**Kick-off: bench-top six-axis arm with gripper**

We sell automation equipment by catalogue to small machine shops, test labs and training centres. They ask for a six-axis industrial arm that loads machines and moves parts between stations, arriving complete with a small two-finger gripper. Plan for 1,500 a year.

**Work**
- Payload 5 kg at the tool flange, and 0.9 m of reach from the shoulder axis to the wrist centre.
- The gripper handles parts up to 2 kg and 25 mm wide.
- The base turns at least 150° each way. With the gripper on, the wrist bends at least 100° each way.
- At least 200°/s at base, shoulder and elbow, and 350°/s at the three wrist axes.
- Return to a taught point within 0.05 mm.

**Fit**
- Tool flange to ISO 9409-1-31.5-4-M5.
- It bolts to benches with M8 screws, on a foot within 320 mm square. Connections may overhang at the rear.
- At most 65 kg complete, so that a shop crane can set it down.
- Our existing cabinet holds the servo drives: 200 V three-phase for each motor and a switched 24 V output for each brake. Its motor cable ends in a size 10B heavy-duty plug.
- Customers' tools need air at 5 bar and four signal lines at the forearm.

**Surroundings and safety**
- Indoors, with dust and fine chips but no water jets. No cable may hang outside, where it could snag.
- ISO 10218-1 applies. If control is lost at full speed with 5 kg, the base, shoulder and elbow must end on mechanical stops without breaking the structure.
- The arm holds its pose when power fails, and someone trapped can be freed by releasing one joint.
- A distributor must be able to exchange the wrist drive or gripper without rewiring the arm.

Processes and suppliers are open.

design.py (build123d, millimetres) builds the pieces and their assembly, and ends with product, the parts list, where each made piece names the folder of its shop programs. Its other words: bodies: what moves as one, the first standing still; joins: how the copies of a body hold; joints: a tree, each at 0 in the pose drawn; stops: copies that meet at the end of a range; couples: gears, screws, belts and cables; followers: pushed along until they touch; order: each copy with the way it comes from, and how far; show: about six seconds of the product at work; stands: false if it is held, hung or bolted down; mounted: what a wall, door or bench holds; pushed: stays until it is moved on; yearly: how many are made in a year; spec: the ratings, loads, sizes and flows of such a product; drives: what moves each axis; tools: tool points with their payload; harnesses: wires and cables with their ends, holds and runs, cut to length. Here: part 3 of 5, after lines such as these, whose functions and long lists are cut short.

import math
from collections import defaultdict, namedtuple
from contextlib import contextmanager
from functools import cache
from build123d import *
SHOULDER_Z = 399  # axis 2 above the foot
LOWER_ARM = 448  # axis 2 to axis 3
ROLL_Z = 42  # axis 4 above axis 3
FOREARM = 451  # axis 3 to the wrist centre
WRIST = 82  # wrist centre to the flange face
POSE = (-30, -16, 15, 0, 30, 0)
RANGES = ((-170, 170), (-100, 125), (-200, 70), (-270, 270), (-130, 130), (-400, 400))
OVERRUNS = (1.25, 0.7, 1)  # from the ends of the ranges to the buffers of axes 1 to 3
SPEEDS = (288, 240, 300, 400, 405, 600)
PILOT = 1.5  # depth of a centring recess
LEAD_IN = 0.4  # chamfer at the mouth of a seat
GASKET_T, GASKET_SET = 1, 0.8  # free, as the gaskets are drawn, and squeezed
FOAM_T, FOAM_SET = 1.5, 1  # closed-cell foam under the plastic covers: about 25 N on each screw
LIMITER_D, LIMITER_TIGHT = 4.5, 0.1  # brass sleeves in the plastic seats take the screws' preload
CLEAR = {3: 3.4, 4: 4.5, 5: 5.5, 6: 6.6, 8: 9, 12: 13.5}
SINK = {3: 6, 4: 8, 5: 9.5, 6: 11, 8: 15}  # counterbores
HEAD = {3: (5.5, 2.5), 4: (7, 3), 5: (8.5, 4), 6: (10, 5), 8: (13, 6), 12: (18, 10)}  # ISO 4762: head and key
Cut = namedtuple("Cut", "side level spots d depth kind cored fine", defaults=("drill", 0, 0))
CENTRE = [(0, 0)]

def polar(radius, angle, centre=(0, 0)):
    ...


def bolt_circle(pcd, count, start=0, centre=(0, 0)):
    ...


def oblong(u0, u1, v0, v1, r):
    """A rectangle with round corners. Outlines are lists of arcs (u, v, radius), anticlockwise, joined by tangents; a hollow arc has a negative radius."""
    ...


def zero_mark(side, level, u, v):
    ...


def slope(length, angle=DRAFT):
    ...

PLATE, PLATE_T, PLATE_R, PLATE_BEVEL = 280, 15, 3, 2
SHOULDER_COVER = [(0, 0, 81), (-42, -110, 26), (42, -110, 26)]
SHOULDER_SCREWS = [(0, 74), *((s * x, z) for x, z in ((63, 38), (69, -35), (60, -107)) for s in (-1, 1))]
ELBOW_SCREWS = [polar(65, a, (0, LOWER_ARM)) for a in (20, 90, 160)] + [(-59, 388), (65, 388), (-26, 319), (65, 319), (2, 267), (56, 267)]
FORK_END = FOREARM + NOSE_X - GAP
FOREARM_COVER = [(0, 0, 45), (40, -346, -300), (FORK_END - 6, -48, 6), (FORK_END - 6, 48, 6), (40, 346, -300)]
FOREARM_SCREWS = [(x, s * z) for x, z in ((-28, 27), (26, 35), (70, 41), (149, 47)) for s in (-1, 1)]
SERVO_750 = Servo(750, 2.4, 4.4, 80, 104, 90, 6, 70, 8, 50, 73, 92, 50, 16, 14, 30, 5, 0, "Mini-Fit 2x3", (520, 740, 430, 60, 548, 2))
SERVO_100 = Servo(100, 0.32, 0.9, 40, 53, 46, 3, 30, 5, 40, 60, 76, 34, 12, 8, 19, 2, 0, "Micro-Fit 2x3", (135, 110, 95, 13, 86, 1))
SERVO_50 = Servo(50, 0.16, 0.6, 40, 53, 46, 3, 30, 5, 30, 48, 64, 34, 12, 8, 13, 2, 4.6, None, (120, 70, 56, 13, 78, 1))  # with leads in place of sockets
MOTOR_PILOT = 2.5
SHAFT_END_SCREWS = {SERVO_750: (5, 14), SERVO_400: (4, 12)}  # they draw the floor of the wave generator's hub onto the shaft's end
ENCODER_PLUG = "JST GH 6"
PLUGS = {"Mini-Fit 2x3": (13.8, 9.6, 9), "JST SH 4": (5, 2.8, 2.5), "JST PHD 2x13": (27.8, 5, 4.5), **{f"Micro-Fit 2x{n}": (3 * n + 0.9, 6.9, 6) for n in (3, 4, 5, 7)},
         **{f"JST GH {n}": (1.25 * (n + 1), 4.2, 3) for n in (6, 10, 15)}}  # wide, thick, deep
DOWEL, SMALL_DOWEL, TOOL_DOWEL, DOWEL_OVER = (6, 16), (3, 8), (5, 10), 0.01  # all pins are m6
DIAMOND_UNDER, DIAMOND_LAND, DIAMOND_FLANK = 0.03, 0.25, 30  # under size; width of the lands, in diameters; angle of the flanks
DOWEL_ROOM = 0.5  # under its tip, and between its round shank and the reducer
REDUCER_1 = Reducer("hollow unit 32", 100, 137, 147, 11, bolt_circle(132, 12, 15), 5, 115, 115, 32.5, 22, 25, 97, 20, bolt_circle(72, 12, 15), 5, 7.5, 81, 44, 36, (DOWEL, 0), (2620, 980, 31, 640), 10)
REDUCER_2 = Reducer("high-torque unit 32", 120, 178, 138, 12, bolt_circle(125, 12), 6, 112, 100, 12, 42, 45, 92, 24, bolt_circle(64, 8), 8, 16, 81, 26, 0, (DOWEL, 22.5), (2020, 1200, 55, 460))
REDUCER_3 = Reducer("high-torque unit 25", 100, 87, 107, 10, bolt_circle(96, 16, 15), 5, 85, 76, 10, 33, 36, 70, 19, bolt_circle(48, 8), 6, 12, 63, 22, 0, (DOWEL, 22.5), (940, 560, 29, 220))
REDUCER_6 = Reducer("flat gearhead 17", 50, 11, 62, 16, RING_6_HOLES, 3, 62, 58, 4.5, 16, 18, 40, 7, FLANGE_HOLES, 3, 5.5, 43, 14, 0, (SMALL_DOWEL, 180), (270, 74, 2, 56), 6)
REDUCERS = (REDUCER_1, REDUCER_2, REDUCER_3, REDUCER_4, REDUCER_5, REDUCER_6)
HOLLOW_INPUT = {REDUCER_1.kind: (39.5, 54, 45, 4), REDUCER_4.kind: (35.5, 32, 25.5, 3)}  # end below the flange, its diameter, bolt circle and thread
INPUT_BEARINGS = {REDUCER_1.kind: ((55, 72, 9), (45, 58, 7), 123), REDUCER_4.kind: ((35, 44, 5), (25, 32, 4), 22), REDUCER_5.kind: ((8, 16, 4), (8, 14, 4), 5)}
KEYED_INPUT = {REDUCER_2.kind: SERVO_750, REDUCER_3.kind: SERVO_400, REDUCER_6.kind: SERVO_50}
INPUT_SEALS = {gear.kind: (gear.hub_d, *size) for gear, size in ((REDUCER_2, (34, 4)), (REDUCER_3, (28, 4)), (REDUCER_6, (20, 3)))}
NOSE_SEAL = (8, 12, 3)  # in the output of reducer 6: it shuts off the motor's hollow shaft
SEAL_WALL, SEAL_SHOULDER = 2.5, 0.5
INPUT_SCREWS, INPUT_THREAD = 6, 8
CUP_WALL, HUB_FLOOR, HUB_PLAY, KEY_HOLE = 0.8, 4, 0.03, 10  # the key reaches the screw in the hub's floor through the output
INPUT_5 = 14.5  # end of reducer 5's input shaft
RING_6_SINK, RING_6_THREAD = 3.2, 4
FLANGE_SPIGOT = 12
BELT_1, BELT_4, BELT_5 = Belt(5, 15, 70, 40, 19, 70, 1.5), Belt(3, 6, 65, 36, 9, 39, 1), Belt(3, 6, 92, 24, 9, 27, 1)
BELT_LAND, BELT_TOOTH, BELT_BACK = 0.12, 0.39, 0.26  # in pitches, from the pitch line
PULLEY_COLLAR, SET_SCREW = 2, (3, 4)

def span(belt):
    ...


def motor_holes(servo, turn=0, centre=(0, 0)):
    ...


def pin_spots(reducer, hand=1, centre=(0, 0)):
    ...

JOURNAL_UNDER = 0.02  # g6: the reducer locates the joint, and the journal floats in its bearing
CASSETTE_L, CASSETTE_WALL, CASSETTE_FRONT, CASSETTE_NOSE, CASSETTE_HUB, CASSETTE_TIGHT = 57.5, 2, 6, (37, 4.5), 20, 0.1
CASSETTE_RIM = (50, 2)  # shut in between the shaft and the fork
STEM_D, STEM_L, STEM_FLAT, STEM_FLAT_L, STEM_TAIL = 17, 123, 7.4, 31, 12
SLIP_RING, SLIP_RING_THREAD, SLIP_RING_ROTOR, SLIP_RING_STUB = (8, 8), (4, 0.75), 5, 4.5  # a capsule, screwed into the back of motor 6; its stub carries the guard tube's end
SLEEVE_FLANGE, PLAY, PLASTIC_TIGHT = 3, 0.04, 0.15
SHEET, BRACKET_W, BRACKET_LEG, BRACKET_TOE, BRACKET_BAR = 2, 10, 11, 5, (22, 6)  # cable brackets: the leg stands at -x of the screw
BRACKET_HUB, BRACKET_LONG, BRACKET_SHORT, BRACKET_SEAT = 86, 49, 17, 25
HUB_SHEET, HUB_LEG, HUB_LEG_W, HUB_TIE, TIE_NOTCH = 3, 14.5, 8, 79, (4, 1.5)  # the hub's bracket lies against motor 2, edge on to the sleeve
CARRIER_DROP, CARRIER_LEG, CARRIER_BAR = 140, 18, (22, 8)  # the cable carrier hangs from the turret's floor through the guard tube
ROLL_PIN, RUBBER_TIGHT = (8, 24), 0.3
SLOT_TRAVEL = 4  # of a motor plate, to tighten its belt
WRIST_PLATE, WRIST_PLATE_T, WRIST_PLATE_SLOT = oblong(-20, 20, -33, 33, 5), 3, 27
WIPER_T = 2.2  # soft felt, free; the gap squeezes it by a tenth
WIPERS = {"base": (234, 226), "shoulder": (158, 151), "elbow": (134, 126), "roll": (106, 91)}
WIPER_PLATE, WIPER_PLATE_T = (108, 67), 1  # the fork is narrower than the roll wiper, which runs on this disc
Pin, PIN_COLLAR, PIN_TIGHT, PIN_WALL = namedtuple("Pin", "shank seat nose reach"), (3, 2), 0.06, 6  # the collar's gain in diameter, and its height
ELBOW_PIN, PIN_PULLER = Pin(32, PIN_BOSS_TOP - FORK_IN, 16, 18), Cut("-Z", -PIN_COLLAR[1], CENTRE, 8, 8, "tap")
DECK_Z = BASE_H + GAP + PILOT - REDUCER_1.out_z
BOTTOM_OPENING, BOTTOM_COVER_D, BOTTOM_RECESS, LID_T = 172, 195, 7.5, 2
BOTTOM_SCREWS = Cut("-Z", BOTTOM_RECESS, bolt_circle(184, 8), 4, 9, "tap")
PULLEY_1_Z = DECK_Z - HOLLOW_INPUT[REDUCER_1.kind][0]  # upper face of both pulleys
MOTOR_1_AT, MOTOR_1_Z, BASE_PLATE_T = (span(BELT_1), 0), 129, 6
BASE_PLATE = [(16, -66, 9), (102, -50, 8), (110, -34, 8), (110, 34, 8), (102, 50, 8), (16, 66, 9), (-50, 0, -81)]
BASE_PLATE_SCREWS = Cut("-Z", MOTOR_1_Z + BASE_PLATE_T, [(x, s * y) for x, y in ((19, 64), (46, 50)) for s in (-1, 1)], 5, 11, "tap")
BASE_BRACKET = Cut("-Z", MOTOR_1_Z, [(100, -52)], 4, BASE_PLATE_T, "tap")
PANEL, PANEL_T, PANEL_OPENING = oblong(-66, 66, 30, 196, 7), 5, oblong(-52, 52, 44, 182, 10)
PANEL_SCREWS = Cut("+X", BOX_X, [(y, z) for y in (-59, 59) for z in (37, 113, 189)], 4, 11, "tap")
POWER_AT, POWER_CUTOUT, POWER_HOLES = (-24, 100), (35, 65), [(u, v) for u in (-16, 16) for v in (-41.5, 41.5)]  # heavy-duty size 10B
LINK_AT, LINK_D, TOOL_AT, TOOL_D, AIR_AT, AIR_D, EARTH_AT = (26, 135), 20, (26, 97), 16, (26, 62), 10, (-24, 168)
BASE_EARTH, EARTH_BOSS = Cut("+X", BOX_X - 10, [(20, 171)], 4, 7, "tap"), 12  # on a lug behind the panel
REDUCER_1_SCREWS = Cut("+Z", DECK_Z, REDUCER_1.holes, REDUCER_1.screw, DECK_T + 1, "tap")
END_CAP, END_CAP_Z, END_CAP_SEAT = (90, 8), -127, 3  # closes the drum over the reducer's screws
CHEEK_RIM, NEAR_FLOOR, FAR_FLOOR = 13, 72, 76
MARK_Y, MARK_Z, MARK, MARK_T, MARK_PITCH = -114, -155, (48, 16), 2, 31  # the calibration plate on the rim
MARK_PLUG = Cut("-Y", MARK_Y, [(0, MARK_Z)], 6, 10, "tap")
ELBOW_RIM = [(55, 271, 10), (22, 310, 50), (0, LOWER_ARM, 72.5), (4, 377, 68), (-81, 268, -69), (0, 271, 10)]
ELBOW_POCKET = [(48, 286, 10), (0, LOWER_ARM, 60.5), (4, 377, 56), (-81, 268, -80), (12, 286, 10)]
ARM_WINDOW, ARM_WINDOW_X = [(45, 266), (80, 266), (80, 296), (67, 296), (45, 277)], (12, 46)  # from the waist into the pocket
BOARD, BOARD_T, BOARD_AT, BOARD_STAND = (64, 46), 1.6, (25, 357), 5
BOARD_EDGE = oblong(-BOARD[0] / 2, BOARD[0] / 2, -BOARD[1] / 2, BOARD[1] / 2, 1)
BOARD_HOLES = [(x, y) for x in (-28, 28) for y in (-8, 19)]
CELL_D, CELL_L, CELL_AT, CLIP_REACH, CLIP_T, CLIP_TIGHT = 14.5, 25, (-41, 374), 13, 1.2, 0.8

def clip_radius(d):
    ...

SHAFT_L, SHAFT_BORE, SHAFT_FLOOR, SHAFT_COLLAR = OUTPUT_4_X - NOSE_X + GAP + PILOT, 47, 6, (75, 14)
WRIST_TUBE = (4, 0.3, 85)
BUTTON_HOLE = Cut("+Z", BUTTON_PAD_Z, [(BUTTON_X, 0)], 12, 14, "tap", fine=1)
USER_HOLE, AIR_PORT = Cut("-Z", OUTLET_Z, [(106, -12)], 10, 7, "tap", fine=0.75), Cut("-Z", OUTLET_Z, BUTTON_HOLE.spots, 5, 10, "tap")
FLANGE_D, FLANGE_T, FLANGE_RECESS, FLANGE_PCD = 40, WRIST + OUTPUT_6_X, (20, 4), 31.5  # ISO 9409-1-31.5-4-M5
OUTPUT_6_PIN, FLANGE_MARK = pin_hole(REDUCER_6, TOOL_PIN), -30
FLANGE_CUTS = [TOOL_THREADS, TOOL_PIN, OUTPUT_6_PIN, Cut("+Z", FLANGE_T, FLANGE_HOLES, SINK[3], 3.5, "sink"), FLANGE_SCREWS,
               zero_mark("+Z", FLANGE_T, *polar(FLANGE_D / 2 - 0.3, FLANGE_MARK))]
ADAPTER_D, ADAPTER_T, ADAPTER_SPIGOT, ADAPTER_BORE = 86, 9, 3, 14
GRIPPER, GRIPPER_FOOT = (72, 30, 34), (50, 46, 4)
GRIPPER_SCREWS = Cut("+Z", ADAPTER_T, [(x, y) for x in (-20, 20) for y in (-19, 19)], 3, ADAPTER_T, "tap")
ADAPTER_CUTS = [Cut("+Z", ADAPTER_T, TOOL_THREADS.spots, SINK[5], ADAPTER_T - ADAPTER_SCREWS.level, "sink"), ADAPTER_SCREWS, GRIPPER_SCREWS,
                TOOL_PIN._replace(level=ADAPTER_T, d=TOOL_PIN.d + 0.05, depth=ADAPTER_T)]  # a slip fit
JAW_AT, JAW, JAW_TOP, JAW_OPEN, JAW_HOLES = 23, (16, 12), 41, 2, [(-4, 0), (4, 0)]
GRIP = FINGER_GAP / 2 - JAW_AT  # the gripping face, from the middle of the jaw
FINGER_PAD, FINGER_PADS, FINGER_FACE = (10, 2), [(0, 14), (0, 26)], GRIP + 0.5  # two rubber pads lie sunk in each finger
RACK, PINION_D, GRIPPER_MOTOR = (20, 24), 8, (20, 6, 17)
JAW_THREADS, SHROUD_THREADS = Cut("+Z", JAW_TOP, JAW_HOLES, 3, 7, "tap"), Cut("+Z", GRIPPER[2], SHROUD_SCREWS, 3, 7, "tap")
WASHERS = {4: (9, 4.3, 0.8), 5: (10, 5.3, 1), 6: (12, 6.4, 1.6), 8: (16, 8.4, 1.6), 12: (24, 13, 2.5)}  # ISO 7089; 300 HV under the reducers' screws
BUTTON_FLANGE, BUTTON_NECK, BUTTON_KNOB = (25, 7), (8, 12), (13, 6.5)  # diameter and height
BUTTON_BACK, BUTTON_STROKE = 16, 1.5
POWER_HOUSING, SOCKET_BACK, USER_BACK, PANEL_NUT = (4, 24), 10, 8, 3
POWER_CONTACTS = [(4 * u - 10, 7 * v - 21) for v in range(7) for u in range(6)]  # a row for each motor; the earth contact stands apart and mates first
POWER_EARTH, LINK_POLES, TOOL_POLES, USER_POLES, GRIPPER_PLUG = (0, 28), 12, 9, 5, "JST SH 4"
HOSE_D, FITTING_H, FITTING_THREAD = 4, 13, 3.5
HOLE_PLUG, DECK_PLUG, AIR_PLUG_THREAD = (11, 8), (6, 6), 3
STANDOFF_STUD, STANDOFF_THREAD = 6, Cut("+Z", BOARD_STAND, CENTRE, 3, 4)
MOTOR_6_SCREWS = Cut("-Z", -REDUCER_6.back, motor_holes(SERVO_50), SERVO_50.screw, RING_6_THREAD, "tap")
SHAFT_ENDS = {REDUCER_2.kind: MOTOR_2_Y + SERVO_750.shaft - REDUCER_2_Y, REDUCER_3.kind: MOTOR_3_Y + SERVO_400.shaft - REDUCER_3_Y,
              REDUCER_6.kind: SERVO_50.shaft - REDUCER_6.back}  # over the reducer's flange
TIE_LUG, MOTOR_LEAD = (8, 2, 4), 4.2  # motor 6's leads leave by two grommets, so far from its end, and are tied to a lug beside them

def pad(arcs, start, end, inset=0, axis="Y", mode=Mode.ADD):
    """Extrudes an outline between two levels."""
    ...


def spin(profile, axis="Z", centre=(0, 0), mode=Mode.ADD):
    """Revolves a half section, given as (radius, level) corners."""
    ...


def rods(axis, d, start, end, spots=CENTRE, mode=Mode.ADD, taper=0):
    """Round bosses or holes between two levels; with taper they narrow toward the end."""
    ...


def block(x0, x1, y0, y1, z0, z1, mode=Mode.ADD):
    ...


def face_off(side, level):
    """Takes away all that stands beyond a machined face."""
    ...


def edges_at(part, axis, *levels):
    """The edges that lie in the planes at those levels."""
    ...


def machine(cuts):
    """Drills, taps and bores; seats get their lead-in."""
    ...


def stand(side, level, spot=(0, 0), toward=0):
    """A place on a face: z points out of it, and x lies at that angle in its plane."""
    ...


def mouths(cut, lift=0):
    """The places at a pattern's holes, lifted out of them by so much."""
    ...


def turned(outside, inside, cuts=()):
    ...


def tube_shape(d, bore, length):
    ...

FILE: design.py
def elbow_pin_shape():
    """Its collar lies on the casting at z = 0. It is drawn by the thread in its head."""
    (shank, seat, nose, reach), (gain, high), c = ELBOW_PIN, PIN_COLLAR, LEAD_IN
    tight, tip = shank + PIN_TIGHT, seat + reach
    outside = [(shank + gain, -high), (shank + gain, 0), (tight, 0), (tight, seat - c), (tight - 2 * c, seat), (nose + 2, seat), (nose, seat + 1), (nose, tip - c), (nose - 2 * c, tip)]
    return outside, [(0, -high), (0, tip)], [PIN_PULLER]


def make_elbow_stop_pin():
    return turned(*elbow_pin_shape())


def tool_flange_shape():
    (recess, deep), c, spigot, bore = FLANGE_RECESS, LEAD_IN, FLANGE_SPIGOT - PLAY, WRIST_TUBE[0] + 0.05
    outside = [(spigot - 2 * c, -PILOT), (spigot, c - PILOT), (spigot, 0), (FLANGE_D, 0), (FLANGE_D, FLANGE_T - c), (FLANGE_D - 2 * c, FLANGE_T)]
    inside = [(bore, -PILOT), (bore, FLANGE_T - deep), (recess, FLANGE_T - deep), (recess, FLANGE_T - c), (recess + 2 * c, FLANGE_T)]
    return outside, inside, FLANGE_CUTS


def make_tool_flange():
    return turned(*tool_flange_shape())


def adapter_shape():
    spigot, c = FLANGE_RECESS[0] - PLAY, LEAD_IN
    outside = [(spigot - 2 * c, -ADAPTER_SPIGOT), (spigot, c - ADAPTER_SPIGOT), (spigot, 0), (ADAPTER_D, 0), (ADAPTER_D, ADAPTER_T - c), (ADAPTER_D - 2 * c, ADAPTER_T)]
    return outside, [(ADAPTER_BORE, -ADAPTER_SPIGOT), (ADAPTER_BORE, ADAPTER_T)], ADAPTER_CUTS


def make_gripper_adapter():
    return turned(*adapter_shape())


# ---------------------------------------------------------------- Sheet metal, gaskets and wiper rings
def flat(edge, thickness, holes=(), windows=(), slots=(), cuts=()):
    """A flat piece. edge and windows are outlines or diameters; holes and slots are (width, places)."""
    with BuildPart() as part:
        for shape, mode in ((edge, Mode.ADD), *((w, Mode.SUBTRACT) for w in windows)):
            if isinstance(shape, list):
                pad(shape, 0, thickness, axis="Z", mode=mode)
            else:
                rods("Z", shape, 0, thickness, mode=mode)
        for d, spots in holes:
            rods("Z", d, 0, thickness, spots, Mode.SUBTRACT)
        for d, spots in slots:
            with BuildSketch():
                with Locations(*spots):
                    SlotCenterToCenter(SLOT_TRAVEL, d)
            extrude(amount=thickness, mode=Mode.SUBTRACT)
        machine(cuts)
    return part.part


def tapped(thickness, *threads):
    return [Cut("+Z", thickness, spots, d, thickness, "tap") for d, spots in threads]


BASE_PLATE_CUTS = tapped(BASE_PLATE_T, (SERVO_750.screw, motor_holes(SERVO_750, 0, MOTOR_1_AT)), (4, BASE_BRACKET.spots))
WRIST_PLATE_CUTS = tapped(WRIST_PLATE_T, (SERVO_100.screw, motor_holes(SERVO_100)))
PANEL_CUTS = tapped(PANEL_T, (4, [(POWER_AT[0] + u, POWER_AT[1] + v) for u, v in POWER_HOLES]), (4, [EARTH_AT]))


def make_base_motor_plate():
    return flat(BASE_PLATE, BASE_PLATE_T, [(SERVO_750.pilot + 0.3, [MOTOR_1_AT])], slots=[(6, BASE_PLATE_SCREWS.spots)], cuts=BASE_PLATE_CUTS)


def make_wrist_motor_plate():
    slots = [(CLEAR[5], [(0, s * WRIST_PLATE_SLOT) for s in (-1, 1)])]
    return flat(WRIST_PLATE, WRIST_PLATE_T, windows=[SERVO_100.pilot + 0.3], slots=slots, cuts=WRIST_PLATE_CUTS)


def make_connector_panel():
    (u, v), (w, h) = POWER_AT, POWER_CUTOUT
    holes = [(CLEAR[4], PANEL_SCREWS.spots), (LINK_D + 0.3, [LINK_AT]), (TOOL_D + 0.3, [TOOL_AT]), (AIR_D + 0.3, [AIR_AT])]
    return flat(PANEL, PANEL_T, holes, [oblong(u - w / 2, u + w / 2, v - h / 2, v + h / 2, 2)], cuts=PANEL_CUTS)


def make_bottom_cover():
    return flat(BOTTOM_COVER_D, LID_T, [(CLEAR[4], BOTTOM_SCREWS.spots)])


def make_calibration_plate():
    end, r = (MARK[0] - MARK[1]) / 2, MARK[1] / 2
    return flat([(-end, 0, r), (end, 0, r)], MARK_T, [(CLEAR[4], [(s * MARK_PITCH / 2, 0) for s in (-1, 1)])], [CLEAR[MARK_PLUG.d]])


def make_bottom_gasket():
    return flat(BOTTOM_COVER_D, GASKET_T, [(CLEAR[4], BOTTOM_SCREWS.spots)], [BOTTOM_OPENING])


def make_panel_gasket():
    return flat(PANEL, GASKET_T, [(CLEAR[4], PANEL_SCREWS.spots)], [PANEL_OPENING])


def make_shoulder_gasket():
    return flat(SHOULDER_COVER, GASKET_T, [(CLEAR[4], SHOULDER_SCREWS)], [[(x, z - 6 * (z < 0), r - CHEEK_RIM) for x, z, r in SHOULDER_COVER]])


def make_elbow_gasket():
    return flat(ELBOW_RIM, GASKET_T, [(CLEAR[4], ELBOW_SCREWS)], [ELBOW_POCKET, oblong(*ARM_WINDOW_X, ARM_WINDOW[1][1], ARM_WINDOW[2][1], 3)])


def make_forearm_gasket():
    window = [(0, 0, 33.5), (30, -66, -36), (FORK_END - 17, -34, 10), (FORK_END - 17, 34, 10), (30, 66, -36)]
    return flat(FOREARM_COVER, FOAM_T, [(LIMITER_D + 0.3, FOREARM_SCREWS)], [window])


def make_finger_pad():
    return flat(FINGER_PAD[0] + RUBBER_TIGHT, FINGER_PAD[1])


def wiper_ring(joint):
    return flat(WIPERS[joint][0], WIPER_T, windows=[WIPERS[joint][1]])


def make_base_wiper():
    return wiper_ring("base")


def make_shoulder_wiper():
    return wiper_ring("shoulder")


def make_elbow_wiper():
    return wiper_ring("elbow")


def make_roll_wiper():
    return wiper_ring("roll")


def make_wiper_plate():
    return flat(WIPER_PLATE[0], WIPER_PLATE_T, windows=[WIPER_PLATE[1]])


def bracket_leg(height):
    """A bend and a leg with a cross bar, to which the harness is tied."""
    half, (bar, tall), inner = BRACKET_W / 2, BRACKET_BAR, SHEET - BRACKET_LEG
    with BuildPart() as leg:
        block(-BRACKET_LEG, -BRACKET_TOE, -half, half, 0, SHEET)
        block(-BRACKET_LEG, inner, -half, half, 0, height)
        for x, z, radius in ((-BRACKET_LEG, 0, 2 * SHEET), (inner, SHEET, SHEET)):
            fillet(leg.edges().filter_by(Axis.Y).sort_by_distance((x, 0, z))[0], radius)
        pad(oblong(-bar / 2, bar / 2, height - tall, height, 2), -BRACKET_LEG, inner, axis="X")
    return leg.part


def cable_bracket(height):
    with BuildPart() as bracket:
        block(-BRACKET_TOE, BRACKET_TOE, -BRACKET_W / 2, BRACKET_W / 2, 0, SHEET)
        add(bracket_leg(height))
        Hole(CLEAR[4] / 2)
    return bracket.part


def make_hub_cable_bracket():
    """The edge of its foot at -y lies along the motor's flange, which keeps it from turning."""
    half, inner, edge, (long, deep) = BRACKET_W / 2, HUB_SHEET - HUB_LEG, HUB_LEG_W - BRACKET_W / 2, TIE_NOTCH
    with BuildPart() as bracket:
        block(-HUB_LEG, 0, -half, edge, 0, HUB_SHEET)
        block(-HUB_LEG, inner, -half, edge, 0, BRACKET_HUB)
        for x, z, radius in ((-HUB_LEG, 0, 2 * HUB_SHEET), (inner, HUB_SHEET, HUB_SHEET)):
            fillet(bracket.edges().filter_by(Axis.Y).sort_by_distance((x, 0, z))[0], radius)
        block(-BRACKET_TOE, BRACKET_TOE, -half, half, 0, HUB_SHEET)
        block(-HUB_LEG, inner, edge - deep, edge, HUB_TIE - long / 2, HUB_TIE + long / 2, Mode.SUBTRACT)
        Hole(CLEAR[4] / 2)
    return bracket.part


def make_cable_carrier():
    """Its foot lies on z = 0 and its leg hangs at -x. The toe reaches back under the foot, and ends in a cross bar."""
    half, inner, low, (bar, wide) = BRACKET_W / 2, HUB_SHEET - CARRIER_LEG, -CARRIER_DROP - HUB_SHEET, CARRIER_BAR
    with BuildPart() as carrier:
        pad(oblong(-CARRIER_LEG, 20, low, HUB_SHEET, 2 * HUB_SHEET), -half, half)
        pad(oblong(inner, 30, -CARRIER_DROP, 0, HUB_SHEET), -half, half, mode=Mode.SUBTRACT)
        face_off("+X", 0)
        block(0, BRACKET_TOE, -half, half, 0, HUB_SHEET)
        pad(oblong(-wide, 0, -bar / 2, bar / 2, 2), low, -CARRIER_DROP, axis="Z")
        rods("Z", CLEAR[4], 0, HUB_SHEET, mode=Mode.SUBTRACT)
    return carrier.part


def make_long_cable_bracket():
    return cable_bracket(BRACKET_LONG)


def make_short_cable_bracket():
    return cable_bracket(BRACKET_SHORT)


def make_feedback_board():
    return flat(BOARD_EDGE, BOARD_T, [(3.2, BOARD_HOLES)])


# ---------------------------------------------------------------- Bought: servo motors. The shaft points up, its key to +y, the sockets to +x.
def key_top(servo):
    return servo.shaft_d / 2 + 0.4 * servo.key


def keyed_shaft(servo, start, end, key_start, mode, play=0):
    rods("Z", servo.shaft_d + play, start, end, mode=mode)
    block(-servo.key / 2, servo.key / 2, 0, key_top(servo), key_start, end, mode)


def motor_sockets(servo):
    """Plug and mouth of the power socket, then of the encoder's."""
    z = PLUGS[servo.plug][1] / 2 + 3 - servo.length
    return [(plug, stand("+X", servo.flat, (s * PLUGS[plug][0] / 2 + shift, z))) for plug, s, shift in ((servo.plug, -1, -0.3), (ENCODER_PLUG, 1, 1.7))]


def shaft_end_thread(servo):
    d, length = SHAFT_END_SCREWS[servo]
    return Cut("+Z", servo.shaft, CENTRE, d, length - HUB_FLOOR + 2, "tap")


def socket_well(plug, mouth):
    wide, thick, deep = PLUGS[plug]
    with Locations(mouth):
        Box(wide + 0.3, thick + 0.3, 2 * deep + 0.2, mode=Mode.SUBTRACT)


def motor_rooms(servo):
    """Diameter, bottom and top of what the case holds."""
    wide, bearing, partition = servo.side - 7, 2 * servo.shaft_d + 2, servo.flange - 1 - servo.stack
    return {"front bearing": (bearing, -servo.flange, -1), "stator": (wide, partition, -servo.flange), "rear bearing": (bearing, -servo.stack, partition),
            "brake": (wide, 2 - servo.brake, -servo.stack), "encoder": (2 * servo.flat - 4, -5 - servo.brake, 2 - servo.brake)}

def make_motor_case(servo):
    half = servo.side / 2
    with BuildPart() as case:
        block(-half, half, -half, half, -servo.flange, 0)
        rods("Z", servo.corners, -servo.flange, 0, mode=Mode.INTERSECT)
        rods("Z", CLEAR[servo.screw], -servo.flange, 0, motor_holes(servo), Mode.SUBTRACT)
        rods("Z", servo.pilot, 0, MOTOR_PILOT)
        chamfer(edges_at(case, "Z", MOTOR_PILOT), LEAD_IN)
        with BuildSketch(Plane.XY.offset(-servo.brake)):
            RegularPolygon(half - 0.5, 8, major_radius=False, rotation=22.5)
        extrude(amount=servo.brake - servo.flange)
        rods("Z", servo.cap_d, -servo.length, -servo.brake)
        block(servo.flat, half, -half, half, -servo.length, -servo.brake, Mode.SUBTRACT)
        for room in (*motor_rooms(servo).values(), (servo.shaft_d + 0.2, -2, MOTOR_PILOT)):
            rods("Z", *room, mode=Mode.SUBTRACT)
        if servo.bore:
            rods("Z", servo.bore, -servo.length, -servo.brake, mode=Mode.SUBTRACT)
            rods("Z", SLIP_RING[0], -servo.length, SLIP_RING_THREAD[0] + 1 - servo.length, mode=Mode.SUBTRACT)
            block(servo.flat, servo.flat + TIE_LUG[0], -TIE_LUG[2] / 2, TIE_LUG[2] / 2, -servo.length, TIE_LUG[1] - servo.length)
        else:
            for plug, mouth in motor_sockets(servo):
                socket_well(plug, mouth)
    return case.part


def make_motor_stator(servo):
    d, low, top = motor_rooms(servo)["stator"]
    bore = servo.side / 2 + 1
    with BuildPart() as stator:
        with BuildSketch(Plane.XY.offset(low + 4)):
            Circle(d / 2)
            Circle(bore / 2, mode=Mode.SUBTRACT)
        extrude(amount=top - low - 8)
        with BuildSketch(Plane.XY.offset(low + 1)):
            with PolarLocations((d + bore) / 4, 12):
                Rectangle((d - bore) / 2 - 2, 0.24 * bore)  # coils
        extrude(amount=top - low - 2)
    return stator.part


def make_motor_rotor(servo):
    rooms = motor_rooms(servo)
    with BuildPart() as rotor:
        keyed_shaft(servo, -servo.brake - 2.5, servo.shaft - 2 * LEAD_IN, MOTOR_PILOT + 1.5, Mode.ADD)
        rods("Z", servo.shaft_d, servo.shaft - 2 * LEAD_IN, servo.shaft, taper=30)
        rods("Z", servo.side / 2, rooms["stator"][1] + 4, rooms["stator"][2] - 4)  # magnets
        rods("Z", rooms["brake"][0] - 6, -servo.stack - 2.8, -servo.stack - 0.2)  # brake disc
        rods("Z", rooms["encoder"][0] - 2, -servo.brake - 2.5, -servo.brake - 1.5)  # code disc
        if servo.bore:
            Hole(servo.bore / 2)
        if servo in SHAFT_END_SCREWS:
            machine([shaft_end_thread(servo)])
    return rotor.part


def make_motor_bearings(servo):
    rooms = motor_rooms(servo)
    with BuildPart() as bearings:
        rods("Z", *rooms["front bearing"])
        rods("Z", *rooms["rear bearing"])
        rods("Z", servo.shaft_d + PLAY, -servo.stack, 0, mode=Mode.SUBTRACT)
    return bearings.part


def make_motor_brake(servo):
    d, low, top = motor_rooms(servo)["brake"]
    bore = servo.shaft_d + 2
    return turned([(d, low), (d, top - 6), (d - 4, top - 6), (d - 4, top - 3)], [(bore, low), (bore, top - 3)])


def make_motor_encoder(servo):
    d, low, _ = motor_rooms(servo)["encoder"]
    with BuildPart() as encoder:
        rods("Z", d, low, low + 1.2)
        rods("Z", 6, low, low + 1.2, mode=Mode.SUBTRACT)
        block(d / 2 - 6, d / 2 - 2, -2, 2, low, low + 2.1)  # reading head
    return encoder.part


# ---------------------------------------------------------------- Bought: strain wave reducers
def roller_track(reducer):
    """Radius, level and half diagonal of the crossed rollers' square track."""
    return reducer.out_d / 2 + 0.25, (reducer.top + reducer.out_z - reducer.race) / 2, reducer.race / 5


def cut_track(reducer):
    r, z, half = roller_track(reducer)
    spin([(r - half, z), (r, z - half), (r + half, z), (r, z + half)], mode=Mode.SUBTRACT)


def cam_levels(reducer):
    low = reducer.lid + 0.5 - reducer.back
    return low, low + 0.15 * reducer.teeth_d


def output_threads(reducer):
    return Cut("+Z", reducer.out_z, reducer.threads, reducer.out_screw, reducer.out_depth, "tap")


def input_threads(reducer):
    end, _, pcd, screw = HOLLOW_INPUT[reducer.kind]
    return Cut("-Z", -end, bolt_circle(pcd, INPUT_SCREWS), screw, INPUT_THREAD, "tap")


def input_bearings(reducer):
    """Bore, outside, bottom and top of the bearing in the lid, then of that in the output; none if the motor's shaft carries the wave generator."""
    if reducer.kind not in INPUT_BEARINGS:
        return []
    rear, front, _ = INPUT_BEARINGS[reducer.kind]
    floor, ceiling = reducer.lid - reducer.back, reducer.out_z - reducer.race - CUP_WALL
    return [(*rear[:2], floor - rear[2], floor), (*front[:2], ceiling, ceiling + front[2])]


def seal_levels(reducer):
    """The air side of the seal in the lid, then of that on the wave generator's nose."""
    return reducer.lid - reducer.back - INPUT_SEALS[reducer.kind][2], reducer.out_z - reducer.race - CUP_WALL + NOSE_SEAL[2]


def make_reducer_ring(reducer):
    r, floor, step = reducer, reducer.lid - reducer.back, reducer.out_z - reducer.race
    neck = HOLLOW_INPUT.get(r.kind, (0, r.hub_d))[1] + 0.1
    with BuildPart() as ring:
        for d, low, top in ((r.back_d, -r.back, 0), (r.od, 0, r.flange), (r.body, 0, r.top)):
            rods("Z", d, low, top)
        if r.kind in INPUT_SEALS:
            _, d, width = INPUT_SEALS[r.kind]
            rods("Z", d + 2 * SEAL_WALL, floor - width - SEAL_SHOULDER, floor)
            rods("Z", d, floor - width, floor, mode=Mode.SUBTRACT)
        Hole(neck / 2)
        for d, low, top in ((r.teeth_d + 0.2, floor, step + 0.3), (r.out_d + 0.1, step - 0.3, r.top)):
            rods("Z", d, low, top, mode=Mode.SUBTRACT)
        for _, d, low, top in input_bearings(r)[:1]:
            rods("Z", d, low, top, mode=Mode.SUBTRACT)
        cut_track(r)
        rods("Z", CLEAR[r.screw], -r.back, r.flange, r.holes, Mode.SUBTRACT)
        if r is REDUCER_6:
            machine([Cut("+Z", r.top, r.holes, SINK[3], RING_6_SINK), Cut("-Z", -r.back, CENTRE, SERVO_50.pilot, MOTOR_PILOT), MOTOR_6_SCREWS,
                     zero_mark("+Z", r.top, *polar(r.od / 2 - 0.3, FLANGE_MARK - 90))])
    return ring.part


def make_reducer_output(reducer):
    """The bearing's inner race, with the flexspline's cup under it."""
    r, low, step = reducer, cam_levels(reducer)[0], reducer.out_z - reducer.race
    with BuildPart() as output:
        rods("Z", r.teeth_d, low, step)
        rods("Z", r.teeth_d - 2 * CUP_WALL, low, step - CUP_WALL, mode=Mode.SUBTRACT)
        rods("Z", r.out_d, step, r.out_z)
        chamfer(edges_at(output, "Z", r.out_z), LEAD_IN)
        for _, d, bottom, top in input_bearings(r)[1:]:
            rods("Z", d + PLAY, bottom, top + PLAY, mode=Mode.SUBTRACT)
        cut_track(r)
        machine([output_threads(r)._replace(kind="drill", depth=r.out_depth + 1), Cut("+Z", r.out_z, pin_spots(r), r.pin[0][0], r.pin[0][1] / 2)])
        if KEYED_INPUT.get(r.kind) in SHAFT_END_SCREWS:
            Hole(KEY_HOLE / 2)
        if r.bore:
            Hole(r.hub_d / 2 + 0.05)
        if r is REDUCER_6:
            machine([Cut("+Z", r.out_z, CENTRE, FLANGE_SPIGOT, PILOT + 0.5), Cut("+Z", r.out_z, CENTRE, SERVO_50.bore, r.race + CUP_WALL)])
            rods("Z", NOSE_SEAL[1], low, seal_levels(r)[1], mode=Mode.SUBTRACT)
    return output.part


def make_reducer_rollers(reducer):
    r, z, half = roller_track(reducer)
    d, pairs = 1.38 * half, 16
    with BuildPart() as rollers:
        for k, lean in enumerate((-45, 45)):
            with PolarLocations(r, pairs, 180 * k / pairs), Locations(Pos(0, 0, z) * Rot(0, lean, 0)):
                Cylinder(d / 2, d)
    return rollers.part


def make_input_bearings(reducer):
    with BuildPart() as bearings:
        for bore, outside, low, top in input_bearings(reducer):
            rods("Z", outside, low, top)
            rods("Z", bore + PLAY, low, top, mode=Mode.SUBTRACT)
    return bearings.part


def make_wave_generator(reducer):
    low, top = cam_levels(reducer)
    major = reducer.teeth_d / 2 - CUP_WALL - 0.1
    with BuildPart() as generator:
        with BuildSketch(Plane.XY.offset(low)):
            Ellipse(major, major - 2 * reducer.teeth_d / reducer.ratio)
        extrude(amount=top - low)
        for (bore, _, bottom, end), face in zip(input_bearings(reducer), (low, top)):
            rods("Z", bore, min(bottom + PLAY, face), max(end, face))
            rods("Z", bore + 2, face, end + PLAY if end < face else bottom - PLAY)  # its shoulder
        if reducer.bore:
            end, d, *_ = HOLLOW_INPUT[reducer.kind]
            rods("Z", d, -end, low)
            rods("Z", reducer.hub_d, top, reducer.out_z - 1)
            rods("Z", reducer.bore, -end, reducer.out_z, mode=Mode.SUBTRACT)
            machine([input_threads(reducer)])
        elif reducer.kind in KEYED_INPUT:
            servo, seat = KEYED_INPUT[reducer.kind], SHAFT_ENDS[reducer.kind]
            tail, nose = seal_levels(reducer)
            rods("Z", reducer.hub_d - JOURNAL_UNDER, tail, min(seat + HUB_FLOOR, reducer.out_z - reducer.race - 1.2))
            if servo.bore:
                rods("Z", NOSE_SEAL[0] - JOURNAL_UNDER, top, nose - SEAL_SHOULDER)
            chamfer(edges_at(generator, "Z", tail, nose - SEAL_SHOULDER), LEAD_IN)
            keyed_shaft(servo, tail, seat, tail, Mode.SUBTRACT, HUB_PLAY)
            rods("Z", servo.shaft_d + 1, tail, tail + 1, mode=Mode.SUBTRACT, taper=30)
            Hole((servo.bore or CLEAR[SHAFT_END_SCREWS[servo][0]]) / 2)
        else:
            keyed_shaft(SERVO_100, low, -INPUT_5, -reducer.back - 1, Mode.ADD)
    return generator.part


# ---------------------------------------------------------------- Bought: belts, pulleys, bearings and seals
def pitch_radius(belt):
    return belt.pulley_teeth * belt.pitch / (2 * math.pi)


def make_belt(belt):
    """It runs round the origin and round x = span, at the height of the pulleys' teeth."""
    r, run, p = pitch_radius(belt), span(belt), belt.pitch
    half = belt.teeth * p / 2

    def along(s, depth):
        lower, s = divmod(s % (2 * half), half)
        x, y = (s, r - depth) if s < run else polar(r - depth, 90 - math.degrees((s - run) / r), (run, 0))
        return (run - x, -y) if lower else (x, y)

    tooth = [(-0.3, BELT_LAND), (-0.16, BELT_LAND + BELT_TOOTH), (0.16, BELT_LAND + BELT_TOOTH), (0.3, BELT_LAND)]
    with BuildPart() as loop:
        with BuildSketch(Plane.XY.offset((belt.pulley_t - belt.width) / 2)):
            with Locations((run / 2, 0)):
                SlotCenterToCenter(run, 2 * (r + BELT_BACK * p))
            Polygon([along((k + u) * p, depth * p) for k in range(belt.teeth) for u, depth in tooth][::-1], align=None, mode=Mode.SUBTRACT)
        extrude(amount=belt.width)
    return loop.part


@cache
def pulley_blank(belt):
    p, tip = belt.pitch, pitch_radius(belt) - BELT_LAND * belt.pitch - 0.02
    with BuildPart() as blank:
        with BuildSketch():
            Circle(tip)
            with PolarLocations(tip - 0.12 * p, belt.pulley_teeth):
                Circle(0.33 * p, mode=Mode.SUBTRACT)
        extrude(amount=belt.pulley_t)
        for z in (0, belt.pulley_t - belt.rim_t) if belt.rim_t else ():
            rods("Z", belt.rim_d, z, z + belt.rim_t)
    return blank.part


def set_screw_hole(belt, servo):
    return Cut("+Y", pitch_radius(belt), [(0, belt.pulley_t / 2)], SET_SCREW[0], pitch_radius(belt) - key_top(servo))


def make_keyed_pulley(belt, servo):
    with BuildPart() as pulley:
        add(pulley_blank(belt))
        keyed_shaft(servo, 0, belt.pulley_t, 0, Mode.SUBTRACT)
        hole = set_screw_hole(belt, servo)
        machine([hole._replace(depth=hole.level)])
    return pulley.part


def make_hollow_pulley(belt, reducer):
    d, screws = HOLLOW_INPUT[reducer.kind][1], input_threads(reducer)
    with BuildPart() as pulley:
        rods("Z", d + 4, -PULLEY_COLLAR, 0)
        rods("Z", d, -PULLEY_COLLAR, 0, mode=Mode.SUBTRACT)
        add(pulley_blank(belt._replace(rim_t=0)))
        Hole(reducer.bore / 2)
        rods("Z", CLEAR[screws.d], 0, belt.pulley_t, screws.spots, Mode.SUBTRACT)
    return pulley.part


def ball_track(bore, outside, width):
    """Radius of the balls' circle, and their diameter."""
    return (bore + outside) / 4, (outside - bore) / 4


def bearing_ring(size, d, side):
    r, ball = ball_track(*size)
    lip, width = r + side * 0.3 * ball, size[2]
    with BuildPart() as ring:
        with BuildSketch(Plane.XZ):
            with Locations(((d / 2 + lip) / 2, width / 2)):
                Rectangle(abs(d / 2 - lip), width)
            chamfer(vertices(), 0.3)
            with Locations((r, width / 2)):
                Circle(0.52 * ball, mode=Mode.SUBTRACT)
        revolve(axis=Axis.Z)
    return ring.part


def make_outer_ring(size):
    return bearing_ring(size, size[1], 1)


def make_inner_ring(size):
    return bearing_ring(size, size[0], -1)


def make_ball_cage(size):
    r, ball = ball_track(*size)
    with BuildPart() as cage:
        with BuildSketch(Plane.XZ):
            with Locations((r, size[2] / 2)):
                Rectangle(0.35 * ball, 0.5 * ball)
        revolve(axis=Axis.Z)
        with Locations((0, 0, size[2] / 2)), PolarLocations(r, round(2.4 * r / ball)):
            Sphere(ball / 2)
    return cage.part


def make_lip_seal(size):
    """The air side lies on z = 0. Its section is given in shares of its height and width."""
    bore, outside, width = size
    section = [(0.22, 0), (0.93, 0), (1, 0.1), (1, 0.9), (0.93, 1), (0.74, 1), (0.72, 0.28), (0.32, 0.28), (0.4, 0.7), (0.3, 0.95), (0.22, 0.95), (0, 0.72), (0.2, 0.28)]
    with BuildPart() as seal:
        spin([((bore + a * (outside - bore)) / 2, b * width) for a, b in section])
    return seal.part


def make_end_cap():
    # The bore squeezes the thin rubber coat of its steel cup by about a fifth; coat and cup are drawn as one
    d, high = END_CAP
    return turned([(d - 1, 0), (d + 0.3, 1), (d + 0.3, high)], [(d - 4, 0), (d - 4, high - 2), (0, high - 2), (0, high)])


# ---------------------------------------------------------------- Bought: fasteners and fittings
def hexagon(flats, start, end, mode=Mode.ADD):
    corners = [(*polar(flats / math.sqrt(3), 60 * k), start) for k in range(6)]
    extrude(Face(Wire.make_polygon(corners)), amount=end - start, dir=(0, 0, 1), mode=mode)


def make_screw(d, length):
    head, key = HEAD[d]
    tip = min(0.12 * d, 0.6)
    with BuildPart() as screw:
        spin([(0, -length), (d / 2 - tip, -length), (d / 2, tip - length), (d / 2, 0), (head / 2, 0), (head / 2, 0.9 * d), (head / 2 - 0.09 * d, d), (0, d)])
        hexagon(key, 0.45 * d, d, Mode.SUBTRACT)
    return screw.part


def make_set_screw():
    d, length = SET_SCREW
    with BuildPart() as screw:
        rods("Z", d, -length, 0)
        chamfer(edges_at(screw, "Z", -length), 0.12 * d)
        hexagon(d / 2, -d / 2, 0, Mode.SUBTRACT)
    return screw.part


def make_washer(d):
    return turned(*tube_shape(*WASHERS[d]))


def make_dowel(d, length):
    with BuildPart() as dowel:
        rods("Z", d + DOWEL_OVER, 0, length)
        chamfer(edges_at(dowel, "Z", 0, length), d / 10)
    return dowel.part


def make_diamond_dowel(d, length, cuts=()):
    """Its lower half is ground away to two lands, which face along y."""
    head, land = d - DIAMOND_UNDER, DIAMOND_LAND * d
    waist = (land + slope(math.sqrt(head ** 2 - land ** 2), DIAMOND_FLANK)) / 2
    tip = slope(waist, 90 - DIAMOND_FLANK)
    with BuildPart() as dowel:
        rods("Z", head, 0, length / 2)
        chamfer(edges_at(dowel, "Z", 0), d / 10)
        extrude(Face(Wire.make_polygon([(waist, 0), (0, tip), (-waist, 0), (0, -tip)])), amount=length, dir=(0, 0, 1), mode=Mode.INTERSECT)
        rods("Z", d + DOWEL_OVER, length / 2, length)
        chamfer(edges_at(dowel, "Z", length), d / 10)
        machine(cuts)
    return dowel.part


def make_limiter(length):
    return turned(*tube_shape(LIMITER_D, CLEAR[3], length))


def make_standoff():
    with BuildPart() as standoff:
        hexagon(5.5, 0, BOARD_STAND)
        rods("Z", 3, -STANDOFF_STUD, 0)
        machine([STANDOFF_THREAD])
    return standoff.part


def make_backup_cell():
    with BuildPart() as cell:
        Cylinder(CELL_D / 2, CELL_L)
        fillet(edges_at(cell, "Z", -CELL_L / 2, CELL_L / 2), 0.6)
    return cell.part


def make_clip(d, reach):
    """A P-clip, a size under what it grips; its screw draws the two ends together."""
    r, half = clip_radius(d), BRACKET_W / 2
    with BuildPart() as clip:
        rods("Y", 2 * r, -half, half, [(-reach, r)])
        block(-reach, half, -half, half, 0, 2 * CLIP_T)
        rods("Y", d - CLIP_TIGHT, -half, half, [(-reach, r)], Mode.SUBTRACT)
        block(-reach, half, -half, half, CLIP_T - PLAY, CLIP_T + PLAY, Mode.SUBTRACT)
        Hole(CLEAR[4] / 2)
    return clip.part


def make_power_socket():
    (wide, long), (flange, high) = POWER_CUTOUT, POWER_HOUSING
    with BuildPart() as socket:
        pad(oblong(-21.5, 21.5, -46.5, 46.5, 4), 0, flange, axis="Z")
        pad(oblong(-21.5, 21.5, -36.5, 36.5, 4), flange, high, axis="Z")
        pad(oblong(-21.5, 21.5, -36.5, 36.5, 4), high - 12, high, 2.5, "Z", Mode.SUBTRACT)
        rods("Z", 1.6, high - 12, high - 3, POWER_CONTACTS)
        rods("Z", 3, high - 12, high - 1, [POWER_EARTH])
        pad(oblong(-wide / 2, wide / 2, -long / 2, long / 2, 3), -SOCKET_BACK, 0, 0.5, "Z")
        rods("Z", CLEAR[4], 0, flange, POWER_HOLES, Mode.SUBTRACT)
    return socket.part


def round_socket(d, back, high, poles):
    with BuildPart() as socket:
        rods("Z", d, -back, high)
        hexagon(1.2 * d, 0, high / 4)
        rods("Z", 0.8 * d, high / 3, high, mode=Mode.SUBTRACT)
        rods("Z", d / 20, high / 3, 0.8 * high, bolt_circle(d / 2, poles))
    return socket.part


def make_signal_socket():
    return round_socket(LINK_D, SOCKET_BACK, 16, LINK_POLES)


def make_tool_socket():
    return round_socket(TOOL_D, SOCKET_BACK, 16, TOOL_POLES)


def make_user_socket():
    return round_socket(USER_HOLE.d, USER_BACK, 5, USER_POLES)


def make_panel_nut(d):
    with BuildPart() as nut:
        hexagon(d + 4, 0, PANEL_NUT)
        Hole(d / 2)
    return nut.part


def make_air_bulkhead():
    with BuildPart() as union:
        rods("Z", AIR_D, -SOCKET_BACK, FITTING_H)
        hexagon(AIR_D + 4, 0, 4)
        Hole(1.25)
        rods("Z", HOSE_D, 4, FITTING_H, mode=Mode.SUBTRACT)
    return union.part


def make_air_fitting():
    with BuildPart() as fitting:
        rods("Z", AIR_PORT.d, -FITTING_THREAD, 0)
        hexagon(8, 0, 4)
        rods("Z", 7.8, 4, FITTING_H)
        Hole(1.25)
    return fitting.part


def make_air_plug():
    with BuildPart() as plug:
        rods("Z", AIR_PORT.d, -AIR_PLUG_THREAD, 0)
        rods("Z", 8, 0, 3)
        hexagon(2.5, 0.5, 3, Mode.SUBTRACT)
    return plug.part


def make_hole_plug(d, high):
    return turned([(d - 2, 0), (d, 1.5), (d, high)], [(0, 0), (0, 3), (d / 3, 3), (d / 3, high)])


def make_button_body():
    (flange, high), (neck, top) = BUTTON_FLANGE, BUTTON_NECK
    with BuildPart() as body:
        spin([(0, -BUTTON_BACK), (BUTTON_HOLE.d / 2, -BUTTON_BACK), (BUTTON_HOLE.d / 2, 0), (flange / 2, 0), (flange / 2, high - 2.5), (neck / 2 + 2, high),
              (neck / 2, high), (neck / 2, top), (0, top)])
        rods("Z", 5.1, -BUTTON_STROKE, top, mode=Mode.SUBTRACT)
        rods("Z", 7.1, -BUTTON_STROKE, 2, mode=Mode.SUBTRACT)
    return body.part


def make_button_knob():
    (d, high), low = BUTTON_KNOB, BUTTON_NECK[1] + BUTTON_STROKE
    with BuildPart() as knob:
        rods("Z", d, low, low + high)
        fillet(edges_at(knob, "Z", low + high), 2)
        rods("Z", 5, 0, low)
        rods("Z", 7, 0, 2)
    return knob.part


# ---------------------------------------------------------------- Bought: flat cable cassette and slip ring
def case_sockets():
    """On the cassette's nose, in the fork."""
    top = CASSETTE_L + CASSETTE_NOSE[1]
    return {name: (plug, stand("+Z", top, at, turn)) for name, plug, at, turn in (
        ("fork_power", "Micro-Fit 2x5", (10, 0), 90), ("fork_signals", "JST GH 15", (0, 12), 0), ("wrist_power", "Micro-Fit 2x4", (-10, 0), 90), ("wrist_signals", "JST GH 10", (-4, -12), 0))}


def stem_sockets():
    """At both sides of its stem, in the elbow housing."""
    at = (0, STEM_TAIL + STEM_FLAT_L / 2 - STEM_L)
    return {name: (plug, stand(side, s * STEM_FLAT, at, 90)) for name, plug, side, s in (
        ("stem_power", "Micro-Fit 2x7", "-X", -1), ("stem_signals", "JST PHD 2x13", "+X", 1))}


def make_cassette_case():
    with BuildPart() as case:
        rods("Z", SHAFT_BORE + CASSETTE_TIGHT, 0, CASSETTE_L)
        chamfer(edges_at(case, "Z", 0), 1)
        rods("Z", CASSETTE_RIM[0], CASSETTE_L - CASSETTE_RIM[1], CASSETTE_L)
        rods("Z", CASSETTE_NOSE[0], CASSETTE_L, CASSETTE_L + CASSETTE_NOSE[1])
        rods("Z", SHAFT_BORE - 2 * CASSETTE_WALL, CASSETTE_WALL, CASSETTE_L - CASSETTE_FRONT, mode=Mode.SUBTRACT)
        rods("Z", STEM_D + 0.2, 0, CASSETTE_WALL, mode=Mode.SUBTRACT)
        for socket in case_sockets().values():
            socket_well(*socket)
    return case.part


def make_cassette_hub():
    with BuildPart() as hub:
        rods("Z", STEM_D, -STEM_L, CASSETTE_L / 2)
        chamfer(edges_at(hub, "Z", -STEM_L), 0.8)
        rods("Z", CASSETTE_HUB, CASSETTE_WALL + 0.2, CASSETTE_L - CASSETTE_FRONT - 0.2)
        for plug, mouth in stem_sockets().values():
            with Locations(mouth):
                Box(STEM_FLAT_L, STEM_D, STEM_D, align=(Align.CENTER, Align.CENTER, Align.MIN), mode=Mode.SUBTRACT)
            socket_well(plug, mouth)
    return hub.part


def make_slip_ring_case():
    (d, high), (deep, _) = SLIP_RING, SLIP_RING_THREAD
    with BuildPart() as case:
        rods("Z", d, -deep, high)
        hexagon(d + 2, 0, 2)
        rods("Z", SLIP_RING_ROTOR + 0.1, -deep, high - 1, mode=Mode.SUBTRACT)
    return case.part


def make_slip_ring_rotor():
    deep = SLIP_RING_THREAD[0]
    with BuildPart() as rotor:
        rods("Z", SLIP_RING_ROTOR, -deep, SLIP_RING[1] - 1.2)
        rods("Z", WRIST_TUBE[0] - 2 * WRIST_TUBE[1] + PLASTIC_TIGHT, -deep - SLIP_RING_STUB, -deep)
        chamfer(edges_at(rotor, "Z", -deep - SLIP_RING_STUB), LEAD_IN)
    return rotor.part


# ---------------------------------------------------------------- Bought: the gripper unit; a pinion moves two racks
def jaw_section(start, end, play, mode):
    """The T of a jaw's slide, between two places along x."""
    block(start, end, -JAW[1] / 2 - 3 - play, JAW[1] / 2 + 3 + play, RACK[1] + 2 - play, RACK[1] + 6 + play, mode)
    block(start, end, -JAW[1] / 2 - play, JAW[1] / 2 + play, RACK[1] + 6, JAW_TOP, mode)


def make_gripper_body():
    (long, wide, high), (foot_l, foot_w, foot_t) = GRIPPER, GRIPPER_FOOT
    inner, outer = -GRIP - JAW[0] / 2, JAW_AT + JAW_OPEN + JAW[0] / 2
    with BuildPart() as body:
        pad(oblong(-long / 2, long / 2, -wide / 2, wide / 2, 3), 0, high, axis="Z")
        pad(oblong(-foot_l / 2, foot_l / 2, -foot_w / 2, foot_w / 2, 3), 0, foot_t, axis="Z")
        for s in (-1, 1):
            jaw_section(s * inner, s * outer, 0.05, Mode.SUBTRACT)
        block(-outer, outer, -PINION_D / 2 - 3.5, PINION_D / 2 + 3.5, RACK[0] - 0.2, RACK[1] + 2, Mode.SUBTRACT)
        rods("Z", GRIPPER_MOTOR[0] + 0.2, GRIPPER_MOTOR[1] - 0.1, GRIPPER_MOTOR[2] + 0.1, mode=Mode.SUBTRACT)
        rods("Z", PINION_D / 2 + 0.1, GRIPPER_MOTOR[2], RACK[0], mode=Mode.SUBTRACT)
        rods("Z", CLEAR[3], 0, foot_t, GRIPPER_SCREWS.spots, Mode.SUBTRACT)
        machine([SHROUD_THREADS])
        socket_well(GRIPPER_PLUG, stand("-Z", 0))
    return body.part


def make_gripper_pinion():
    with BuildPart() as pinion:
        rods("Z", *GRIPPER_MOTOR)
        rods("Z", PINION_D / 2, GRIPPER_MOTOR[2], RACK[0])
        rods("Z", PINION_D, *RACK)
    return pinion.part


def make_gripper_jaw():
    half, side = JAW[0] / 2, PINION_D / 2 + 0.1
    with BuildPart() as jaw:
        jaw_section(-half, half, 0, Mode.ADD)
        block(-half, half, side, side + 3, RACK[1], RACK[1] + 2)
        block(-JAW_AT - JAW_OPEN - 3, half, side, side + 3, *RACK)
        machine([JAW_THREADS])
    return jaw.part


# ---------------------------------------------------------------- Links, and the book of copies, joins and steps
Link = namedtuple("Link", "name frame")
BASE = Link("base", Pos(0, 0, PLATE_T))
TURRET = Link("turret", BASE.frame * Rot(0, 0, POSE[0]) * Pos(0, 0, SHOULDER_Z))
LOWER = Link("lower arm", TURRET.frame * Rot(0, -POSE[1], 0))
UPPER = Link("elbow housing", LOWER.frame * Pos(0, 0, LOWER_ARM) * Rot(0, -POSE[2], 0))
FORE = Link("forearm", UPPER.frame * Pos(-FOREARM, 0, ROLL_Z) * Rot(-POSE[3], 0, 0))
TILT = Link("tilt body", FORE.frame * Rot(0, -POSE[4], 0))
TOOL = Link("flange", TILT.frame * stand("-X", -WRIST, toward=90) * Rot(0, 0, POSE[5]))
COPIES, PLACE, BODIES = defaultdict(list), {}, {BASE.name: []}
JOINS, JOINTS, COUPLES, DRIVES, STOPS, ORDER = [], [], [], [], [], []


def spot(frame, *place):
    return [round(c, 3) for c in (frame * Pos(*place)).position]


def heading(frame, *direction):
    return [round(c, 6) for c in (frame * Pos(*direction)).position - frame.position]


def set_out(link, piece, places=Pos()):
    """Gives a link copies of a piece, and returns their names."""
    names = []
    for place in places if isinstance(places, list) else [places]:
        names.append(f"{piece}-{len(COPIES[piece]) + 1}")
        COPIES[piece].append(names[-1])
        PLACE[names[-1]] = link.frame * place
    BODIES.setdefault(link.name, []).extend(names)
    return names


def bring(names, travel):
    """A step of the assembly: the copies come along their own z, or from behind if travel is negative."""
    ORDER.append({"put": names, "from": heading(PLACE[names[0]], 0, 0, math.copysign(1, travel)), "travel": abs(travel)})


def lead(names, link, *moves):
    """A step with moves in the link's frame, from the place outward."""
    ORDER.append({"put": names, "path": [heading(link.frame, *move) for move in moves]})


def put(link, piece, places=Pos(), travel=40, **joined):
    names = set_out(link, piece, places)
    bring(names, travel)
    JOINS.extend([name, other, how] for name in names for how, other in joined.items())
    return names[0]


@contextmanager
def built_aside(name, link, *moves):
    start = len(ORDER)
    yield
    ORDER[start:] = [{"group": name, "steps": ORDER[start:]}]
    lead([f"@{name}"], link, *moves)


def screw(link, cut, length, lift=0, washer=False, frame=Pos()):
    """Screws at the holes of a pattern, with their heads so far above its face."""
    d = cut.d if cut.kind == "tap" else next(d for d, clear in CLEAR.items() if clear == cut.d)
    if washer:
        put(link, f"Washer M{d}", [frame * m for m in mouths(cut, lift)], 10)
        lift += WASHERS[d][2]
    return put(link, f"Screw M{d}x{length}", [frame * m for m in mouths(cut, lift)], length + 2)


def hinge(name, on, moves, place, **more):
    frame = on.frame * place
    JOINTS.append({"name": name, "type": "hinge", "on": on.name, "moves": moves.name, "at": spot(frame, 0, 0, 0), "axis": heading(frame, 0, 0, 1), **more})


def spindle(name, link, place):
    """A body that spins in a link about the z of that place."""
    body = Link(name, link.frame * place)
    hinge(name, link, body, place)
    return body


def slide(name, link, place, direction, travel):
    body = Link(name, link.frame * place)
    hinge(name, link, body, place, type="slide", axis=heading(body.frame, *direction), range=travel)
    return body


def fit_motor(servo, link, place, rotor, travel=-40):
    """Returns the names of its rotor and stator."""
    names = set_out(rotor, f"Motor {servo.watts} rotor")
    for part in ("stator", "case", "bearings", "brake", "encoder"):
        names += set_out(link, f"Motor {servo.watts} {part}", place)
    bring(names, travel)
    return names[:2]


def fit_reducer(number, link, place, driven, shaft, travel=60):
    """The ring sits on link, the output is clocked to the driven link and the wave generator to the shaft. Returns the names of these two."""
    seat, gear = link.frame * place, REDUCERS[number - 1]
    names, seals = [], []
    for part, body in (("wave generator", shaft), ("output", driven)):
        own = body.frame.inverse() * seat
        across = (0, 1, 0) if abs(own.z_axis.direction.X) > 0.5 else (1, 0, 0)
        names += set_out(body, f"Reducer {number} {part}", Plane(own.position, across, own.z_axis.direction).location)
    if gear.kind in INPUT_SEALS:
        seals += set_out(link, f"Reducer {number} input seal", place * stand("+Z", seal_levels(gear)[0]))
    if gear is REDUCER_6:
        seals += set_out(driven, "Reducer 6 nose seal", driven.frame.inverse() * seat * stand("-Z", seal_levels(gear)[1]))
    fixed = ["ring", "rollers"] + ["input bearings"] * (gear.kind in INPUT_BEARINGS)
    bring(names + [set_out(link, f"Reducer {number} {part}", place)[0] for part in fixed] + seals, travel)
    return names


def fit_bearing(name, housing, link, place, shaft, travel):
    names = set_out(link, f"{name} outer ring", place) + set_out(link, f"{name} balls", place)
    bring(names + set_out(shaft, f"{name} inner ring", shaft.frame.inverse() * link.frame * place), travel)
    JOINS.append([names[0], housing, "press"])  # a light fit with retaining compound, drawn at nominal size


def fit_keyed_pulley(piece, belt, servo, shaft, place):
    pulley = put(shaft, piece, place, 25)
    put(shaft, "Set screw", place * stand("+Y", key_top(servo) + SET_SCREW[1], (0, belt.pulley_t / 2)), belt.rim_d / 2)
    return pulley


def fit_hollow_pulley(piece, belt, reducer, shaft, length):
    threads = input_threads(reducer)
    pulley = put(shaft, piece, stand("-Z", threads.level), 10)
    screw(shaft, threads, length, belt.pulley_t)
    return pulley


def hang_belt(piece, link, place):
    """The endless belt is slid onto the plain pulley, and hooked over the flanged one before the motor plate is drawn tight"""
    belt = set_out(link, piece, place)
    ORDER.append({"put": belt, "in_place": "wound"})
    return belt[0]


def belt_drive(belt, rotor, shaft, pulleys):
    COUPLES.append({"follows": rotor.name, "drive": shaft.name, "between": pulleys, "belt": belt})


def fit_stop_pin(link, joint, casting, cut, depth):
    """It is pressed in with retaining compound."""
    put(link, f"{joint} stop pin", mouths(cut, -depth), press=casting, glue=casting)

def fit_dowel(link, reducer, piece, cut, wall, frame=Pos()):
    """It is driven through the link's wall until its head stands out, with the lands along the bolt circle. Pull dowels get a weak retaining compound, which lets go when they are drawn."""
    size, pulled = reducer.pin[0], reducer in (REDUCER_2, REDUCER_3)
    dowel = "Pull dowel" if pulled else "Diamond dowel" if size == DOWEL else "Small dowel"
    mouth = stand(cut.side, cut.level, cut.spots[0], -reducer.pin[1] if cut.side == "+Y" else reducer.pin[1])
    put(link, dowel, frame * mouth * Pos(0, 0, DOWEL_ROOM - wall - size[1] / 2), wall + size[1], press=piece, **({"glue": piece} if pulled else {}))


def fit_end_screw(servo, rotor, link, casting, hole):
    """The screw that holds a wave generator, and the plug of the hole that it is reached by."""
    screw(rotor, shaft_end_thread(servo), SHAFT_END_SCREWS[servo][1], HUB_FLOOR)
    put(link, "Hole plug", mouths(hole, -HOLE_PLUG[1]), press=casting)


def fit_bracket(link, size, cut, leg):
    """leg: the angle at which the leg stands from its screw."""
    bracket = put(link, f"{size} cable bracket", stand(cut.side, cut.level, cut.spots[0], leg + 180), 12)
    screw(link, cut, *((10, HUB_SHEET) if size == "Hub" else (8, SHEET)))
    return bracket


def axis(number, on, moves, side, motor, gear, shaft, ratio, torques):
    name, (low, high), now = f"axis {number}", RANGES[number - 1], POSE[number - 1]
    hinge(name, on, moves, on.frame.inverse() * moves.frame * stand(side, 0), range=[low - now, high - now])
    COUPLES.insert(0, {"follows": shaft.name, "drive": name, "ratio": ratio, "between": gear, "unit": True})
    DRIVES.append({"joint": name, "by": motor[::-1], "rated": torques[0], "peak": torques[1], "speed": SPEEDS[number - 1], "brake": True})


def end_stops(number, pin, buffers):
    """The pin meets the first buffer past the low end of the range, and the second past the high end."""
    for end, s, buffer in zip(RANGES[number - 1], (-1, 1), buffers):
        STOPS.append({"joint": f"axis {number}", "at": end + s * OVERRUNS[number - 1] - POSE[number - 1], "between": [pin, buffer]})


# ---------------------------------------------------------------- Axis 1
put(BASE, "Base")
base_earth = screw(BASE, BASE_EARTH, 6, washer=True)
motor_1_at = stand("+Z", MOTOR_1_Z, MOTOR_1_AT, -90)
rotor_1, input_1 = spindle("motor 1", BASE, motor_1_at), spindle("input 1", BASE, Pos(0, 0, DECK_Z))
with built_aside("drive 1", BASE, (0, 0, -2), (-45, 0, 0), (0, 0, -170)):
    put(BASE, "Base motor plate", Pos(0, 0, MOTOR_1_Z))
    motor_1 = fit_motor(SERVO_750, BASE, motor_1_at, rotor_1)
    screw(BASE, BASE_PLATE_CUTS[0]._replace(side="-Z", level=MOTOR_1_Z), 14, SERVO_750.flange)
    pulleys_1 = [fit_keyed_pulley("Base motor pulley", BELT_1, SERVO_750, rotor_1, Pos(0, 0, PULLEY_1_Z - BELT_1.pulley_t - MOTOR_1_Z))]
    base_bracket = fit_bracket(BASE, "Long", BASE_BRACKET, 90)
screw(BASE, BASE_PLATE_SCREWS, 16, BASE_PLATE_T, washer=True)
with built_aside("gear 1", BASE, (0, 0, 100)):
    gear_1 = fit_reducer(1, BASE, Pos(0, 0, DECK_Z), TURRET, input_1)
    pulleys_1.append(fit_hollow_pulley("Base input pulley", BELT_1, REDUCER_1, input_1, 25))
screw(BASE, REDUCER_1_SCREWS, 25, REDUCER_1.flange)
belt_drive(hang_belt("Base belt", BASE, stand("-Z", PULLEY_1_Z)), rotor_1, input_1, pulleys_1)
buffer_at = stand("+Z", DECK_Z, toward=-90)
put(BASE, "Stop buffer", buffer_at, glue="Base-1")  # by its two ends only
put(BASE, "Stop post", buffer_at, press="Stop buffer-1")
